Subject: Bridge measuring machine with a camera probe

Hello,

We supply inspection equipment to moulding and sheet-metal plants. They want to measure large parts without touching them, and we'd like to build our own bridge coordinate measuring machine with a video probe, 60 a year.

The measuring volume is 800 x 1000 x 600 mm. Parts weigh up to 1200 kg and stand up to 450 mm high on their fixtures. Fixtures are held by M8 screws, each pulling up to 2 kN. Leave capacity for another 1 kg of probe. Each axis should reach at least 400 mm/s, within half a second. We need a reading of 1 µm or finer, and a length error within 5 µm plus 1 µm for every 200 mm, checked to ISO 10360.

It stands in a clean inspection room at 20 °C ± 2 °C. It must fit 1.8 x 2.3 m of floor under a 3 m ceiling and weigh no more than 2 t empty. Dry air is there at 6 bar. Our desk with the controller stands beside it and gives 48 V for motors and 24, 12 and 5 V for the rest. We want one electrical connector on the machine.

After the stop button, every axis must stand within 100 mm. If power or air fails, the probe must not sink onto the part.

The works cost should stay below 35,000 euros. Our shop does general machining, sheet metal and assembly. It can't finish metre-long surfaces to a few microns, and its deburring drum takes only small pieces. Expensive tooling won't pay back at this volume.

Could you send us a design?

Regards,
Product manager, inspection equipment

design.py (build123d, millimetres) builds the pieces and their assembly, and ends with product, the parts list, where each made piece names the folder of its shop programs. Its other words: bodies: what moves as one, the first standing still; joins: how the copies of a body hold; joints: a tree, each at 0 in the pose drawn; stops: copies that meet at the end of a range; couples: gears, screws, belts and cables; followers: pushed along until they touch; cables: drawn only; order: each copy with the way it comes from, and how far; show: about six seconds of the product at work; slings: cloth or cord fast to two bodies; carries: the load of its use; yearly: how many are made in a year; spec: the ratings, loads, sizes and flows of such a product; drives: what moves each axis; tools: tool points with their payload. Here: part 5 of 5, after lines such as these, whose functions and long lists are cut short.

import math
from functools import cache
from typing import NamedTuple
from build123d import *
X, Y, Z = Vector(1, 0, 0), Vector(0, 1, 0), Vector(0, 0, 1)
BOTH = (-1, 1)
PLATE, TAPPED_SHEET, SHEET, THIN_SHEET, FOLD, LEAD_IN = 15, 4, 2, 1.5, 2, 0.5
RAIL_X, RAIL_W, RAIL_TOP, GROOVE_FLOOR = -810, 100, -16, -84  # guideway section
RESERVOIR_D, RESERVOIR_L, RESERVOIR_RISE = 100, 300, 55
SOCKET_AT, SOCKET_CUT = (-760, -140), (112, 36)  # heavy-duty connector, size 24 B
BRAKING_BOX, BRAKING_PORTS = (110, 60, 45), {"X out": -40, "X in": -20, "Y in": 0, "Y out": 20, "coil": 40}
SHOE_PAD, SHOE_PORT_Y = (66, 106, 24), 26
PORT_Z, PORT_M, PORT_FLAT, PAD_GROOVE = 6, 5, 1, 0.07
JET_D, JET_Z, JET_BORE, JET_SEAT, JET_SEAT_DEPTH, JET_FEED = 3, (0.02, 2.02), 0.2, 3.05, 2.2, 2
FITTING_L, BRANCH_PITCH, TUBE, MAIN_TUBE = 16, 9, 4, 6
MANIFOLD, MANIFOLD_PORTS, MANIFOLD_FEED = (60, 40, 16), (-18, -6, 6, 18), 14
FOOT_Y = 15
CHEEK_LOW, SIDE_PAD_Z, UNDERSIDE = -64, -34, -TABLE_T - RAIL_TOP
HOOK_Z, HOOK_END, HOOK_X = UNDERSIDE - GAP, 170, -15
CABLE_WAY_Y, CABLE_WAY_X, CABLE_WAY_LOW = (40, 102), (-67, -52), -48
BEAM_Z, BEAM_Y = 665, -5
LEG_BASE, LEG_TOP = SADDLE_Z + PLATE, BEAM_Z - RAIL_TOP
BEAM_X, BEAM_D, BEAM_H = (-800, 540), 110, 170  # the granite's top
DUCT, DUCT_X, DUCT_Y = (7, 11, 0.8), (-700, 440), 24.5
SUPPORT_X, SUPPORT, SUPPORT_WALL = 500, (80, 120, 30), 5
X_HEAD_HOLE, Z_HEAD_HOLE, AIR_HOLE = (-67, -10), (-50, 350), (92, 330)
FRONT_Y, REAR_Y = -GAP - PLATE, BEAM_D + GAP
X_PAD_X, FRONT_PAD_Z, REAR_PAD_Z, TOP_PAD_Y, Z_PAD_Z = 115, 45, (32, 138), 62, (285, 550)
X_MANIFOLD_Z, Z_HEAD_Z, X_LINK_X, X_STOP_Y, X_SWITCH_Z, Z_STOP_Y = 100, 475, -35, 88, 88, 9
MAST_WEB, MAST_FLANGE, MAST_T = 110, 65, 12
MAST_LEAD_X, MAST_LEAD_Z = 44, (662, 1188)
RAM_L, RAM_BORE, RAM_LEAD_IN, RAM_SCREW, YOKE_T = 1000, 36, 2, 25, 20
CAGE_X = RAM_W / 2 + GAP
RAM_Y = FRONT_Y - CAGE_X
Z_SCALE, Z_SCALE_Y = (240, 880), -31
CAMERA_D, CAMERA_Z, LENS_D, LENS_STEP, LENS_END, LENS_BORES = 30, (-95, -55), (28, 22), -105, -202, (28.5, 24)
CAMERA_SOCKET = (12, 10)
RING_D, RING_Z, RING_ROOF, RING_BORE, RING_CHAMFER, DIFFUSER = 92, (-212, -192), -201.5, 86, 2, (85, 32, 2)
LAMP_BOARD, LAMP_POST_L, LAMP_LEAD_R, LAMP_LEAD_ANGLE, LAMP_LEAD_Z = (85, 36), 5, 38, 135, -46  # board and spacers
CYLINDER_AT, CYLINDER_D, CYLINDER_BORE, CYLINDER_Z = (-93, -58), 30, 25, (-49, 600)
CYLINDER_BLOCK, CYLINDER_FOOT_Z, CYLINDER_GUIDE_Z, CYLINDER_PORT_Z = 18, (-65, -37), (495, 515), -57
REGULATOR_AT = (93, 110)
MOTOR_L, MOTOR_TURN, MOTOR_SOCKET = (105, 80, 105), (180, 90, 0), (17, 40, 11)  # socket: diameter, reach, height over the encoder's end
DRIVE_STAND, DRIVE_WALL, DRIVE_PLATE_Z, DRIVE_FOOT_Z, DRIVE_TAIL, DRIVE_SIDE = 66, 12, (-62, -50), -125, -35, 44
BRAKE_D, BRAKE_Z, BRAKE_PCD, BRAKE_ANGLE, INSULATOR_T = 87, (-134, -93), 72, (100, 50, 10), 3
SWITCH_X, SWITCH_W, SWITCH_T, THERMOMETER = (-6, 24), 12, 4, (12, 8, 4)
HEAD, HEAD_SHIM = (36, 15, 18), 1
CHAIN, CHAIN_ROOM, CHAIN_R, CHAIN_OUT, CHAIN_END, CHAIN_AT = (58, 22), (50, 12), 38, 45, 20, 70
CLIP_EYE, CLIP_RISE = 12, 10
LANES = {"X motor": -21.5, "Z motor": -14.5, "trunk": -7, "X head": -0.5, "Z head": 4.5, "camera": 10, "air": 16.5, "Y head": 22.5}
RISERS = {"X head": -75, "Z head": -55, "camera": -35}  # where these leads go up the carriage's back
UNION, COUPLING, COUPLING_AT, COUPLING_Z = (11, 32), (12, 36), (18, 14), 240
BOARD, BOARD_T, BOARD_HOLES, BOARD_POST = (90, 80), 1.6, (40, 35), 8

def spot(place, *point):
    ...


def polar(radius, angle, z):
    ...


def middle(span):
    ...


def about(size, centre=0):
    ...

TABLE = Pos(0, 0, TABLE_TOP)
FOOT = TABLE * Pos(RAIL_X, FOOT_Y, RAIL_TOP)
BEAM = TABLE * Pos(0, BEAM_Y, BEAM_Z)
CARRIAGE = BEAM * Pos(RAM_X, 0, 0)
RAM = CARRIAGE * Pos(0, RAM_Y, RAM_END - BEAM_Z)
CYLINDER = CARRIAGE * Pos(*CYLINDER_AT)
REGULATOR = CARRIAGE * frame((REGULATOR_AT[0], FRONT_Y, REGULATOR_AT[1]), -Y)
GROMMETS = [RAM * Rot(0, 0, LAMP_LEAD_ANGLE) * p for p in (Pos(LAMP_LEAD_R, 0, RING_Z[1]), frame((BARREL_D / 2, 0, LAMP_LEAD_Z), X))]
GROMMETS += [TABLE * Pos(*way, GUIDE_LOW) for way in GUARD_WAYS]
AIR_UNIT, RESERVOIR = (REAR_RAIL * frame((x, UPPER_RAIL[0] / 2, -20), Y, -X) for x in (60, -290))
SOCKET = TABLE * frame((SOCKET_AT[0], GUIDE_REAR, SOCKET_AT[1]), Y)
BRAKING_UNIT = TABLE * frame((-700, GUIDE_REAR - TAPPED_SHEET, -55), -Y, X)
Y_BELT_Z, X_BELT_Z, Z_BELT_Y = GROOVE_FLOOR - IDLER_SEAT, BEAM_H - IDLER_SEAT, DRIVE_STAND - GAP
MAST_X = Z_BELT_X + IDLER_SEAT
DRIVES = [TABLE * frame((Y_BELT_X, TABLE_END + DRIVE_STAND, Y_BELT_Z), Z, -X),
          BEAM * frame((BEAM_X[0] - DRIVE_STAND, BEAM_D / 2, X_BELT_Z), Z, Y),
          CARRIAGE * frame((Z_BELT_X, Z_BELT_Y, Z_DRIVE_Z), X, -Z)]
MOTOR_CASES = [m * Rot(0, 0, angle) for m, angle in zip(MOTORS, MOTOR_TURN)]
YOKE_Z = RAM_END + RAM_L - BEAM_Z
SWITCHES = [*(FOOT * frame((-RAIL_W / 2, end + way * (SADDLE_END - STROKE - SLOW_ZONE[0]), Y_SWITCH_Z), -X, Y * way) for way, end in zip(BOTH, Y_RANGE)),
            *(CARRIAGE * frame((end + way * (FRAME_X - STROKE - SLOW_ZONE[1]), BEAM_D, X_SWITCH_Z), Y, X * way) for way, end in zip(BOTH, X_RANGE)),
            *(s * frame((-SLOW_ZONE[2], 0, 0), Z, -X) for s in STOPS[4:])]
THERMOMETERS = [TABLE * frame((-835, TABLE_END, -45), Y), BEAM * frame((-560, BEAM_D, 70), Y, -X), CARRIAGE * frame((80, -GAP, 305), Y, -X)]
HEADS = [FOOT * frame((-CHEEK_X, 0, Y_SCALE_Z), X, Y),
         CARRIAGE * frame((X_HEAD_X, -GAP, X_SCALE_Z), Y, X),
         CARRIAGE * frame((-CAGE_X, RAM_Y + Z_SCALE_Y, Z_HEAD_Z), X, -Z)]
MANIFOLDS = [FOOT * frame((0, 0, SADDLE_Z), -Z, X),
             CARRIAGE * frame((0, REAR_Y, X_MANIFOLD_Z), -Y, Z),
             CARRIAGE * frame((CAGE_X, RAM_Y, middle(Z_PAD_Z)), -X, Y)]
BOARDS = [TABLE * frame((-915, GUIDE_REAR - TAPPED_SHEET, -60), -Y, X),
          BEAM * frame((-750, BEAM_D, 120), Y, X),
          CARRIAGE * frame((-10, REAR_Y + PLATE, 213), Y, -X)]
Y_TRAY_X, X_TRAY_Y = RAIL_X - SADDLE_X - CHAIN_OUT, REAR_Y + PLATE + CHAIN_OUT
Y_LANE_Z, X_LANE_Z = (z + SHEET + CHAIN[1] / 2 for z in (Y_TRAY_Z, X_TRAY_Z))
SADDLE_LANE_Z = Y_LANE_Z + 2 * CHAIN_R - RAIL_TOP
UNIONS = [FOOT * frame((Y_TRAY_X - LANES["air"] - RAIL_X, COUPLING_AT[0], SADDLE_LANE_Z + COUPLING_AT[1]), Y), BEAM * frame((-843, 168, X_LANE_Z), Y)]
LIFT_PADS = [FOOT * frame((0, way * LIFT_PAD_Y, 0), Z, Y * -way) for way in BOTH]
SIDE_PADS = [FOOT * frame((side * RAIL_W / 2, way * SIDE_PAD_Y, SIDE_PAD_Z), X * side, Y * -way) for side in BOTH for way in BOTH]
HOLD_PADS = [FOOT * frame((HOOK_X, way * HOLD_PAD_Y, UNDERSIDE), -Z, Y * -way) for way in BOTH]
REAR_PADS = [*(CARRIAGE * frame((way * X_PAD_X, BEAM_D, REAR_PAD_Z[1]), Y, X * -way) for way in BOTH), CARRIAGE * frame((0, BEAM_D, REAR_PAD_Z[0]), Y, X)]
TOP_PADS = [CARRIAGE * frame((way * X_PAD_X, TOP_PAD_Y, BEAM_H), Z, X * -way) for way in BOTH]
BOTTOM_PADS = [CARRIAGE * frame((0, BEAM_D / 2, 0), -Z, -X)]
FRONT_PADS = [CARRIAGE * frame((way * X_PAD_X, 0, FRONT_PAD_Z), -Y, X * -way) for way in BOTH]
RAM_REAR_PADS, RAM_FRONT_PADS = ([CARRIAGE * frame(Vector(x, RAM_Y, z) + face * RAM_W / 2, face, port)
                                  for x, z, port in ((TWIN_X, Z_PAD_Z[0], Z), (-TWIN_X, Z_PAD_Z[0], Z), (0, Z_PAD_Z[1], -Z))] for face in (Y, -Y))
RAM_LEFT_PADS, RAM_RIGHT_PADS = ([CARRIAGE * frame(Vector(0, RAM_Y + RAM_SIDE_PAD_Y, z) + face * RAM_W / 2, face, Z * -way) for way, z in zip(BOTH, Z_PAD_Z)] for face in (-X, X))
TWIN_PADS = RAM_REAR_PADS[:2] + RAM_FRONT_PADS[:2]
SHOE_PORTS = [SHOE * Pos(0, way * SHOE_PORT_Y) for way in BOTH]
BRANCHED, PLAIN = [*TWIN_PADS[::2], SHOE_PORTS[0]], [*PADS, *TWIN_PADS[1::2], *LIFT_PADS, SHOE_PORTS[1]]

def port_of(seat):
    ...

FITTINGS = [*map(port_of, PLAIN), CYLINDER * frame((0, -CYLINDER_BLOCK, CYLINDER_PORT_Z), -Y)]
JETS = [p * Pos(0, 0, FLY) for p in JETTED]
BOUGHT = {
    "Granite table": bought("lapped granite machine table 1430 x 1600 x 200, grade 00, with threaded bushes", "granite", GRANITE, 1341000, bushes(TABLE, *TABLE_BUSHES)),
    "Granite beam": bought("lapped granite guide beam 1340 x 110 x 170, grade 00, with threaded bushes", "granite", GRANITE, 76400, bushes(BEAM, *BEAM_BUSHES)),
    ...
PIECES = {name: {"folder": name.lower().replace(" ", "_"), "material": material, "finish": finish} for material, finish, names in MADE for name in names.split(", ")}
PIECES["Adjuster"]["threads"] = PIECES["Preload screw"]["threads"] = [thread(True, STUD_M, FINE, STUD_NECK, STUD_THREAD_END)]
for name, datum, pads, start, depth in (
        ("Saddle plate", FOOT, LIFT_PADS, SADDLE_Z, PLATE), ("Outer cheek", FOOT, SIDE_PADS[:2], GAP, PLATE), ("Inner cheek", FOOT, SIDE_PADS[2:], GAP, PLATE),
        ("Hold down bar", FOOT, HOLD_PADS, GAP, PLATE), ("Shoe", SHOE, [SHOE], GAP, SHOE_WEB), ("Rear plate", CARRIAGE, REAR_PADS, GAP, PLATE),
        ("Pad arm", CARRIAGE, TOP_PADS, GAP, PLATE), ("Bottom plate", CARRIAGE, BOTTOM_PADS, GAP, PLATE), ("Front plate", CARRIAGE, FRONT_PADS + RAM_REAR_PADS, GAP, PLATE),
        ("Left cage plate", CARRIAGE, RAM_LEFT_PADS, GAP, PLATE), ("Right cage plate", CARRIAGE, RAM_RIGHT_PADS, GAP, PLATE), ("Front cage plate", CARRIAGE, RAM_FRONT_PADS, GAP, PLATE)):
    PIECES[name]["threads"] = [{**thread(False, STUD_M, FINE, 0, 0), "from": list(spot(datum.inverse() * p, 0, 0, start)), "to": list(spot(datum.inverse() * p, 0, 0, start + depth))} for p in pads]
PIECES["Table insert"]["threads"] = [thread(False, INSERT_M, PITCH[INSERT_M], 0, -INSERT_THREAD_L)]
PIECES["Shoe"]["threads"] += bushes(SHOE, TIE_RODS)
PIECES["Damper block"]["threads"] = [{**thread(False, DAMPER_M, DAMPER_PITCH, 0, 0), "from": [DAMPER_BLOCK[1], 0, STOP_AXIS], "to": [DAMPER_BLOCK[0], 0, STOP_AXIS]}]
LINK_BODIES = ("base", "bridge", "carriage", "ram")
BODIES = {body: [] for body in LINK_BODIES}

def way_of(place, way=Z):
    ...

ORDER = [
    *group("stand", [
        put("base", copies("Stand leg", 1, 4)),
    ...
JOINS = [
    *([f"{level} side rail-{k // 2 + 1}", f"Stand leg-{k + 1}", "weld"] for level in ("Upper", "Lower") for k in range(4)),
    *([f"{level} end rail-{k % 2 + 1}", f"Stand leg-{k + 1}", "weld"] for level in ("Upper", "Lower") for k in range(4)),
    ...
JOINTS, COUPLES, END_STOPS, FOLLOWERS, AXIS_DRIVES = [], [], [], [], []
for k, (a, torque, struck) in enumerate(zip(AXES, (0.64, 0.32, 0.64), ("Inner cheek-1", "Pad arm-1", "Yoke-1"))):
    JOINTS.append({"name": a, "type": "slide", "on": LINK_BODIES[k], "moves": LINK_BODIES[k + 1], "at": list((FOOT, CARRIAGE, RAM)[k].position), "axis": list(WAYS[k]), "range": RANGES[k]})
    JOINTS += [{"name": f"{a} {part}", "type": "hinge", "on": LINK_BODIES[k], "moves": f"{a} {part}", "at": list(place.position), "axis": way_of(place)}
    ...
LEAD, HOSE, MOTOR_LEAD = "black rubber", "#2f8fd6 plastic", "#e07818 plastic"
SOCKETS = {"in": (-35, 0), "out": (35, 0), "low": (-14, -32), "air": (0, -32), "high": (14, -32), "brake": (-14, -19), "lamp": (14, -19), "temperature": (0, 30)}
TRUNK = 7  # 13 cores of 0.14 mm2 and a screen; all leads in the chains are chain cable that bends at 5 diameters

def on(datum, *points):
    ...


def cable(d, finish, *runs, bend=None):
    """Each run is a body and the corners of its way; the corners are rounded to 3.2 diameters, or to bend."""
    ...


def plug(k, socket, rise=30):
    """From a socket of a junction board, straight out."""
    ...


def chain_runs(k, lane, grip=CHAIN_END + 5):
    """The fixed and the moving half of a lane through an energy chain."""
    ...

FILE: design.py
def from_socket(pin, lead, y):
    return on(SOCKET, (pin, 0, -14)) + on(TABLE, (SOCKET_AT[0] + pin, y, SOCKET_AT[1]), (Y_TRAY_X - LANES[lead], y, Y_LANE_Z))


def braking_port(name, lead):
    return on(BRAKING_UNIT, *((BRAKING_PORTS[name], 0, BRAKING_BOX[2] + z) for z in (-7, lead)))


def up_the_leg(lead, y, top, knee=140):
    """From the Y chain through cheek and saddle, and out of the leg's upper window."""
    x, z = middle(CABLE_WAY_X), SADDLE_LANE_Z
    return on(FOOT, (Y_TRAY_X - LANES[lead] - RAIL_X, y, z), (x, y, z), (x, y, knee), (*top, LEG_TOP - 100))


def through_coupling(lead, way):
    """Out of the row of leads beside the saddle, and through its coupling."""
    x, (y, rise) = Y_TRAY_X - LANES[lead] - RAIL_X, COUPLING_AT
    return on(FOOT, *((x, y + along, SADDLE_LANE_Z + way * up) for along, up in ((-48, 0), (-25, rise), (25, rise))))


def runs(k, lead):
    return chain_runs(k, LANES[lead])


def to_carriage(lead, pin, turn, y, x):
    """The runs of base and bridge, and the first stretch on the carriage."""
    (a, b), (c, d), top = runs(0, lead), runs(1, lead), (x, 112)
    over = on(BEAM, (RAIL_X + x, FOOT_Y + top[1] - BEAM_Y, X_LANE_Z - 8), (RAIL_X + x + 30, X_TRAY_Y + LANES[lead], X_LANE_Z))
    return ("base", from_socket(pin, lead, turn), a), ("bridge", b, up_the_leg(lead, y, top), over, c), ("carriage", d)


def riser(lead, top):
    return on(CARRIAGE, *((RISERS[lead], X_TRAY_Y + LANES[lead], z) for z in (UPPER_LANE_Z, top)))


def into_port(port, lead, x=0):
    return on(port, (x, 0, FITTING_L + lead), (x, 0, 8))


def into_fitting(seat, lead, outlet=1):
    """A branch fitting has an outlet toward each end of X."""
    port = port_of(seat)
    return into_port(port, lead, outlet * way_of(port, X)[0] * BRANCH_PITCH / 2 * (seat in BRANCHED))


def pad_tube(k, port, side, lead, via, seat, last=14):
    x, z = MANIFOLD_PORTS[port], MANIFOLD[2] / 2
    start = on(MANIFOLDS[k], (x, side * 12, z), (x, side * (MANIFOLD[1] / 2 + lead), z))
    return cable(TUBE, HOSE, ("carriage" if k else "bridge", start, via, into_fitting(seat, last)))


def feed(k, side, lead):
    return on(MANIFOLDS[k], (side * MANIFOLD_FEED, 0, 5), (side * MANIFOLD_FEED, 0, -PLATE - lead))


def switch_tail(j, lead=15):
    return on(SWITCHES[j], *((SWITCH_X[1] + x, 0, SWITCH_T / 2) for x in (0, lead)))

def thermometer_tail(k, lead):
    return on(THERMOMETERS[k], *((THERMOMETER[0] / 2 + x, 0, THERMOMETER[2] / 2) for x in (0, lead)))


def head_tail(k, lead):
    return on(HEADS[k], *((HEAD[0] / 2 + x, 0, HEAD[2] / 2) for x in (0, lead)))


def motor_tail(k, lead):
    return on(MOTOR_CASES[k], *((0, MOTOR_SOCKET[1] + y, MOTOR_SOCKET[2] - MOTOR_L[k]) for y in (lead, 0)))


def to_the_ram(lane):
    """Up the mast through its clips, in a hanging loop to the clip on the yoke, and into the hollow ram."""
    x, top, low, over = MAST_X - MAST_T - CLIP_RISE, 990, 590, YOKE_Z + YOKE_T + CLIP_RISE
    fixed = on(CARRIAGE, (lane - 12, 96, 400), (lane - 12, 96, 490), (x, 55 + lane, 570), (x, 55 + lane, top), (lane - 30, 80, top), (lane - 30, 80, low))
    moving = on(CARRIAGE, (lane, 5, low), (lane, 5, over), (lane, RAM_Y, over), (lane, RAM_Y, over - 60))
    return fixed, moving


def over_the_top(socket, *points, rise=30):
    """Over the carriage's top plate and down to its board."""
    x = spot(CARRIAGE.inverse() * BOARDS[2], *SOCKETS[socket]).X
    return on(CARRIAGE, *points, (x, REAR_Y + PLATE + BOARD_POST + BOARD_T + rise, 300)) + plug(2, socket, rise)[::-1]


UPPER_LANE_Z = X_LANE_Z + 2 * CHAIN_R
CABLES = [
    *(cable(CHAIN[1], "black plastic", *zip(LINK_BODIES[k:], chain_runs(k, lane, -CHAIN_END)), bend=CHAIN_R - 1) for k in (0, 1) for lane in about(CHAIN[0] - CHAIN[1])),
    # motors; those of Y and X by way of the braking unit
    cable(6, MOTOR_LEAD, ("base", on(SOCKET, (42, 0, -14), (42, 0, -80)), braking_port("Y in", 31)[::-1])),
    cable(6, MOTOR_LEAD, ("base", on(SOCKET, (27, 0, -14), (27, 0, -80)), braking_port("X in", 31)[::-1])),
    cable(4, LEAD, ("base", on(SOCKET, (50, 0, -14), (50, 0, -70)), braking_port("coil", 21)[::-1])),
    cable(6, MOTOR_LEAD, ("base", braking_port("Y out", 110), motor_tail(0, 36))),
    cable(6, MOTOR_LEAD, ("base", braking_port("X out", 100), on(TABLE, (Y_TRAY_X - LANES["X motor"], 945, Y_LANE_Z)), runs(0, "X motor")[0]),
          ("bridge", runs(0, "X motor")[1], up_the_leg("X motor", 45, (BEAM_X[0] - DRIVE_STAND - RAIL_X, 57)), motor_tail(1, 26))),
    cable(6, MOTOR_LEAD, *to_carriage("Z motor", 9, 960, 52.5, 0),
          ("carriage", on(CARRIAGE, (-102, X_TRAY_Y + LANES["Z motor"], UPPER_LANE_Z)), motor_tail(2, X_TRAY_Y + LANES["Z motor"] - Z_BELT_Y - MOTOR_SOCKET[1]))),
    # control trunk, from board to board
    cable(TRUNK, LEAD, ("base", on(SOCKET, (-45, 0, -14), (-45, 0, -70)), plug(0, "in", 58)[::-1])),
    cable(TRUNK, LEAD, ("base", plug(0, "out", 100), on(TABLE, (Y_TRAY_X - LANES["trunk"], 880, Y_LANE_Z)), runs(0, "trunk")[0]),
          ("bridge", runs(0, "trunk")[1], up_the_leg("trunk", 60.5, (-24, 92)), on(BEAM, (-834, 112, 35), (-785, 160, 80)), plug(1, "in", 40)[::-1])),
    cable(TRUNK, LEAD, ("bridge", plug(1, "out", X_TRAY_Y + LANES["trunk"] - BEAM_D - BOARD_POST - BOARD_T), on(BEAM, (-715, X_TRAY_Y + LANES["trunk"], X_LANE_Z)), runs(1, "trunk")[0]),
          ("carriage", runs(1, "trunk")[1][:1], on(CARRIAGE, (22, X_TRAY_Y + LANES["trunk"], UPPER_LANE_Z)), plug(2, "in", CHAIN_OUT + LANES["trunk"] - BOARD_POST - BOARD_T)[::-1])),
    # read heads, each on a screened cable of its own
    cable(4, LEAD, ("base", from_socket(-30, "Y head", 992), runs(0, "Y head")[0]),
          ("bridge", runs(0, "Y head")[1], through_coupling("Y head", -1), up_the_leg("Y head", 95, (0, 0))[:2], head_tail(0, 77)[::-1])),
    cable(4, LEAD, *to_carriage("X head", -5, 970, 67.5, -9),
          ("carriage", riser("X head", 285), on(CARRIAGE, (*X_HEAD_HOLE, 285)), head_tail(1, 15)[::-1])),
    cable(4, LEAD, *to_carriage("Z head", -12, 977, 73, -15),
          ("carriage", riser("Z head", 285), on(CARRIAGE, (Z_HEAD_HOLE[0], 0, 285), *((Z_HEAD_HOLE[0], y, Z_HEAD_HOLE[1]) for y in (0, RAM_Y + Z_SCALE_Y))), head_tail(2, 20)[::-1])),
    # limit switches, pressure switch, temperature sensors and brake
    cable(3, LEAD, ("base", switch_tail(0, 152), on(TABLE, (-632, -825, -78), (-632, 1000, -78), (-800, 1005, -92)), plug(0, "low")[::-1])),
    cable(3, LEAD, ("base", switch_tail(1, 300), on(TABLE, (-901, 1040, -110)), plug(0, "high", 20)[::-1])),
    cable(3, LEAD, ("base", on(AIR_UNIT, (17, 0, 50), (17, 0, 130), (540, 0, 130)), on(GROMMETS[2], (0, 0, -90), (0, 0, 100)), plug(0, "air")[::-1])),
    cable(3, LEAD, ("bridge", switch_tail(2, 30), on(BEAM, *((x, BEAM_D + SWITCH_T / 2, 75) for x in (-690, -764)), (-764, 150, 75)), plug(1, "low")[::-1])),
    cable(3, LEAD, ("bridge", switch_tail(3, 163), on(BEAM, (552, DUCT_Y - 8, 130), *((x, DUCT_Y - y, BEAM_H + 8) for x, y in ((552, 8), (475, 8), (447, 0), (-790, 0))), (-790, 150, BEAM_H + 8)),
                    plug(1, "high")[::-1])),
    *(cable(3, LEAD, ("carriage", switch_tail(j), over_the_top(socket, (MAST_LEAD_X, 60, z), (MAST_LEAD_X, 98, z), (x, 98, z - 50), (x, 98, low), rise=40)))
      for j, socket, z, x, low in zip((4, 5), ("low", "high"), MAST_LEAD_Z, (52, 60), (400, 360))),
    cable(3, LEAD, ("base", thermometer_tail(0, 15), on(TABLE, (-814, 950, -45)), plug(0, "temperature")[::-1])),
    cable(3, LEAD, ("bridge", thermometer_tail(1, 184), on(BEAM, (-750, 140, 70)), plug(1, "temperature", 20)[::-1])),
    cable(3, LEAD, ("carriage", thermometer_tail(2, 12), over_the_top("temperature", (62, 20, 300), rise=52))),
    cable(3, LEAD, ("carriage", on(DRIVES[2], *(polar(BRAKE_D / 2 + r, 50, BRAKE_Z[1] - 15) for r in (0, 20))), over_the_top("brake", rise=24))),
    # camera and ring light
    cable(5, LEAD, *to_carriage("camera", -23, 984, 79, -21), ("carriage", riser("camera", 320), to_the_ram(2)[0]),
          ("ram", to_the_ram(2)[1], on(RAM, (0, 0, CAMERA_Z[1] + CAMERA_SOCKET[1])))),
    cable(3, LEAD, ("carriage", over_the_top("lamp")[::-1], to_the_ram(-3)[0]),
          ("ram", to_the_ram(-3)[1], on(RAM, *(polar(r, LAMP_LEAD_ANGLE, z) for r, z in (
              (10, LAMP_LEAD_Z), (28, LAMP_LEAD_Z), (48, -70), (60, -98), (64, -128), (59, -156), (LAMP_LEAD_R, -180), (LAMP_LEAD_R, RING_ROOF - BOARD_T)))))),
    # air: from manifold to manifold, to the counterbalance, and to the support leg
    cable(MAIN_TUBE, HOSE, ("base", on(AIR_UNIT, (76, 0, 28), (115, 0, 28)), on(RESERVOIR, *((x - RESERVOIR_L / 2, 0, RESERVOIR_RISE) for x in (-30, 9))))),
    cable(MAIN_TUBE, HOSE, ("base", on(RESERVOIR, *((x + RESERVOIR_L / 2, 0, RESERVOIR_RISE) for x in (-9, 70))), on(GROMMETS[3], (0, 0, -75), (0, 0, 35)),
                            on(TABLE, (Y_TRAY_X - LANES["air"], 940, Y_LANE_Z)), runs(0, "air")[0]),
          ("bridge", runs(0, "air")[1], through_coupling("air", 1), up_the_leg("air", 86, (0, 0), 110)[:3], feed(0, -1, 72)[::-1])),
    cable(MAIN_TUBE, HOSE, ("bridge", feed(0, 1, 80), on(FOOT, (-33, 112, LEG_TOP - 100)), on(UNIONS[1], (0, 0, -36), (0, 0, 37.5)), runs(1, "air")[0]),
          ("carriage", runs(1, "air")[1], on(CARRIAGE, (0, X_TRAY_Y + LANES["air"], X_MANIFOLD_Z + MANIFOLD_FEED)), feed(1, 1, 0)[:1])),
    cable(MAIN_TUBE, HOSE, ("carriage", feed(1, -1, 22), on(CARRIAGE, (136, 152, X_MANIFOLD_Z - MANIFOLD_FEED), (124, 152, AIR_HOLE[1]), *((AIR_HOLE[0], y, AIR_HOLE[1]) for y in (90, RAM_Y + MANIFOLD_FEED))),
                            feed(2, 1, AIR_HOLE[0] - CAGE_X - PLATE)[::-1])),
    cable(MAIN_TUBE, HOSE, ("carriage", feed(2, -1, 22), on(CARRIAGE, (REGULATOR_AT[0], RAM_Y - MANIFOLD_FEED, 230)), on(REGULATOR, (0, 55, 20), (0, 13, 20)))),
    cable(TUBE, HOSE, ("carriage", on(REGULATOR, (0, -13, 20)), on(CARRIAGE, *((REGULATOR_AT[0], y, CYLINDER_PORT_Z) for y in (FRONT_Y - 20, -160))), into_port(FITTINGS[-1], 68))),
    cable(TUBE, HOSE, ("bridge", feed(0, 0, 80), on(BEAM, (-812, 30, -60), (-812, 30, 10), (-812, 7, 80), (-812, 7, BEAM_H + 8), *((x, DUCT_Y, BEAM_H + 3.5) for x in (-720, 450)),
                                                    *((SUPPORT_X, BEAM_D / 2 - SHOE_PORT_Y, z) for z in (BEAM_H + 18, -60))), into_fitting(SHOE_PORTS[0], 60))),
    *(cable(TUBE, HOSE, (body, into_fitting(first, 16, -1)[::-1], into_fitting(second, 16)))
      for body, (first, second) in (("carriage", TWIN_PADS[:2]), ("carriage", TWIN_PADS[2:]), ("bridge", SHOE_PORTS))),
]
for j, way in enumerate(BOTH):
    def level(rise, *corners):
        return on(CARRIAGE, *((x, RAM_Y + y, middle(Z_PAD_Z) + way * rise) for x, y in corners))

    CABLES += [
        pad_tube(0, 0, -way, 13, on(FOOT, (-65, way * 33, 15), (-65, way * 33, UNDERSIDE - 11), (HOOK_X, way * 33, UNDERSIDE - 9)), HOLD_PADS[j], 30),
        pad_tube(0, 1, -way, 88, on(FOOT, (-59, way * 108, 15)), SIDE_PADS[j], 21),
        pad_tube(0, 2, -way, 20, [], LIFT_PADS[j], 30),
        pad_tube(0, 3, -way, 88, on(FOOT, (59, way * 108, 15)), SIDE_PADS[2 + j], 21),
        pad_tube(1, 0, -way, 44, [] if j else on(CARRIAGE, (-64, 121, -9)), (BOTTOM_PADS[0], REAR_PADS[2])[j], 18),
        pad_tube(1, 1, -way, 50, on(CARRIAGE, (way * 70, 123, -9), (way * 54, -8, -9)), FRONT_PADS[j], 15),
        pad_tube(1, 2, -way, 30, [], REAR_PADS[j], 19),
        pad_tube(1, 3, -way, 14, on(CARRIAGE, (way * 34, 121, BEAM_H + 9), (way * 34, TOP_PAD_Y, BEAM_H + PORT_Z)), TOP_PADS[j], 10),
        pad_tube(2, 0, -way, 30, level(50, (48, -48)), RAM_FRONT_PADS[2 * j], 36),
        pad_tube(2, 1, -way, 15, [], RAM_RIGHT_PADS[j], 15),
        pad_tube(2, 2, -way, 34, level(54, (48, 46)), RAM_REAR_PADS[2 * j], 32),
        pad_tube(2, 3, -way, 14, level(34, (48, 49), (-46, 49)), RAM_LEFT_PADS[j], 52),
    ]

product = {
    "name": "Bridge coordinate measuring machine with video probe",
    "yearly": 60,
    "pieces": {**PIECES, **BOUGHT},
    "bodies": BODIES,
    "joins": JOINS,
    "joints": JOINTS,
    "stops": END_STOPS,
    "couples": COUPLES,
    "followers": FOLLOWERS,
    "drives": AXIS_DRIVES,
    "slings": [["Front bellows-1", "base", "bridge"], ["Rear bellows-1", "base", "bridge"]],
    "tools": [{"on": "Ring housing-1", "at": list(spot(RAM, 0, 0, RING_Z[0])), "payload_kg": 1}],
    # Rails, all from the controller at the desk through the base connector:
    #   48 V, 14 A rated and 16 A peak: three servo amplifiers, each with one hybrid cable (phases, earth, encoder) to its motor's socket
    #   24 V, 0.3 A: the braking unit's coil from the safety relay; by the trunk, fused on each board, the limit switches and the pressure switch to their inputs, the ring light from the dimmer
    #   brake output of the safety relay, by two cores of the trunk: 24 V 1 A for 0.3 s, then 8 V 0.35 A to hold it open
    #   5 V, 0.17 A a head: each read head to its counter input by its own screened cable, with sense lines; the temperature sensors on one bus line of the trunk
    #   12 V, 0.2 A: camera, by its own cable with the video pair; its slack in the ram lets the probe out to be unplugged
    #   air, 5.5 bar: service unit, non-return valve, reservoir, manifolds of Y, X and Z, 27 pads, and the regulator of the counterbalance (3.4 bar)
    # The stop button on the joystick, the floor scanners in an automatic run, low pressure or a following error makes a category 1 stop: the amplifiers brake at peak force (Y within 85, X within 50),
    # and 0.4 s later the safety relay cuts the 48 V and drops the Z brake and the braking unit. If power fails both drop at once, and the Y and X motors brake as generators.
    # Past a limit switch the controller allows 100 mm/s toward that end, and brakes at once if it is more. It homes on the scales' reference marks,
    # and corrects the scales by the three temperatures. X measures over its last 25 against a damper's light return spring. Mains stay in the controller.
    "cables": CABLES,
    "order": ORDER,
    "carries": [{"on": ["Granite table-1"], "newtons": 12000}],
    "show": [{"light": True, "seconds": 0.4}, {"move": {"Z": 320}, "seconds": 0.9}, {"move": {"X": -400, "Y": -400}, "seconds": 1.1},
             {"move": {"Z": 0}, "seconds": 0.8}, {"move": {"X": 300}, "seconds": 1.6}, {"move": {"Y": 300, "Z": 250}, "seconds": 1.6},
             {"move": {"X": 0, "Y": 0, "Z": 0}, "seconds": 1.0}],
    "spec": {"size": [1565, 2080, 2670], "grams": 1650000, "volts": 48, "watts": 430, "mates": [["Table insert-1", "M8"]],
             "flows": [{"of": "air", "bar": bar, "in": list(spot(fitting, 0, 0, 2)), "out": list(end), "bore": JET_FEED} for bar, fitting, end in (
                 (5.5, FITTINGS[0], spot(JETS[0], 0, 0, JET_Z[1] + 1)), (5.5, FITTINGS[-2], spot(JETS[-1], 0, 0, JET_Z[1] + 1)),
                 (3.4, FITTINGS[-1], spot(CYLINDER, 0, 0, CYLINDER_Z[0] + 5)))]},
}
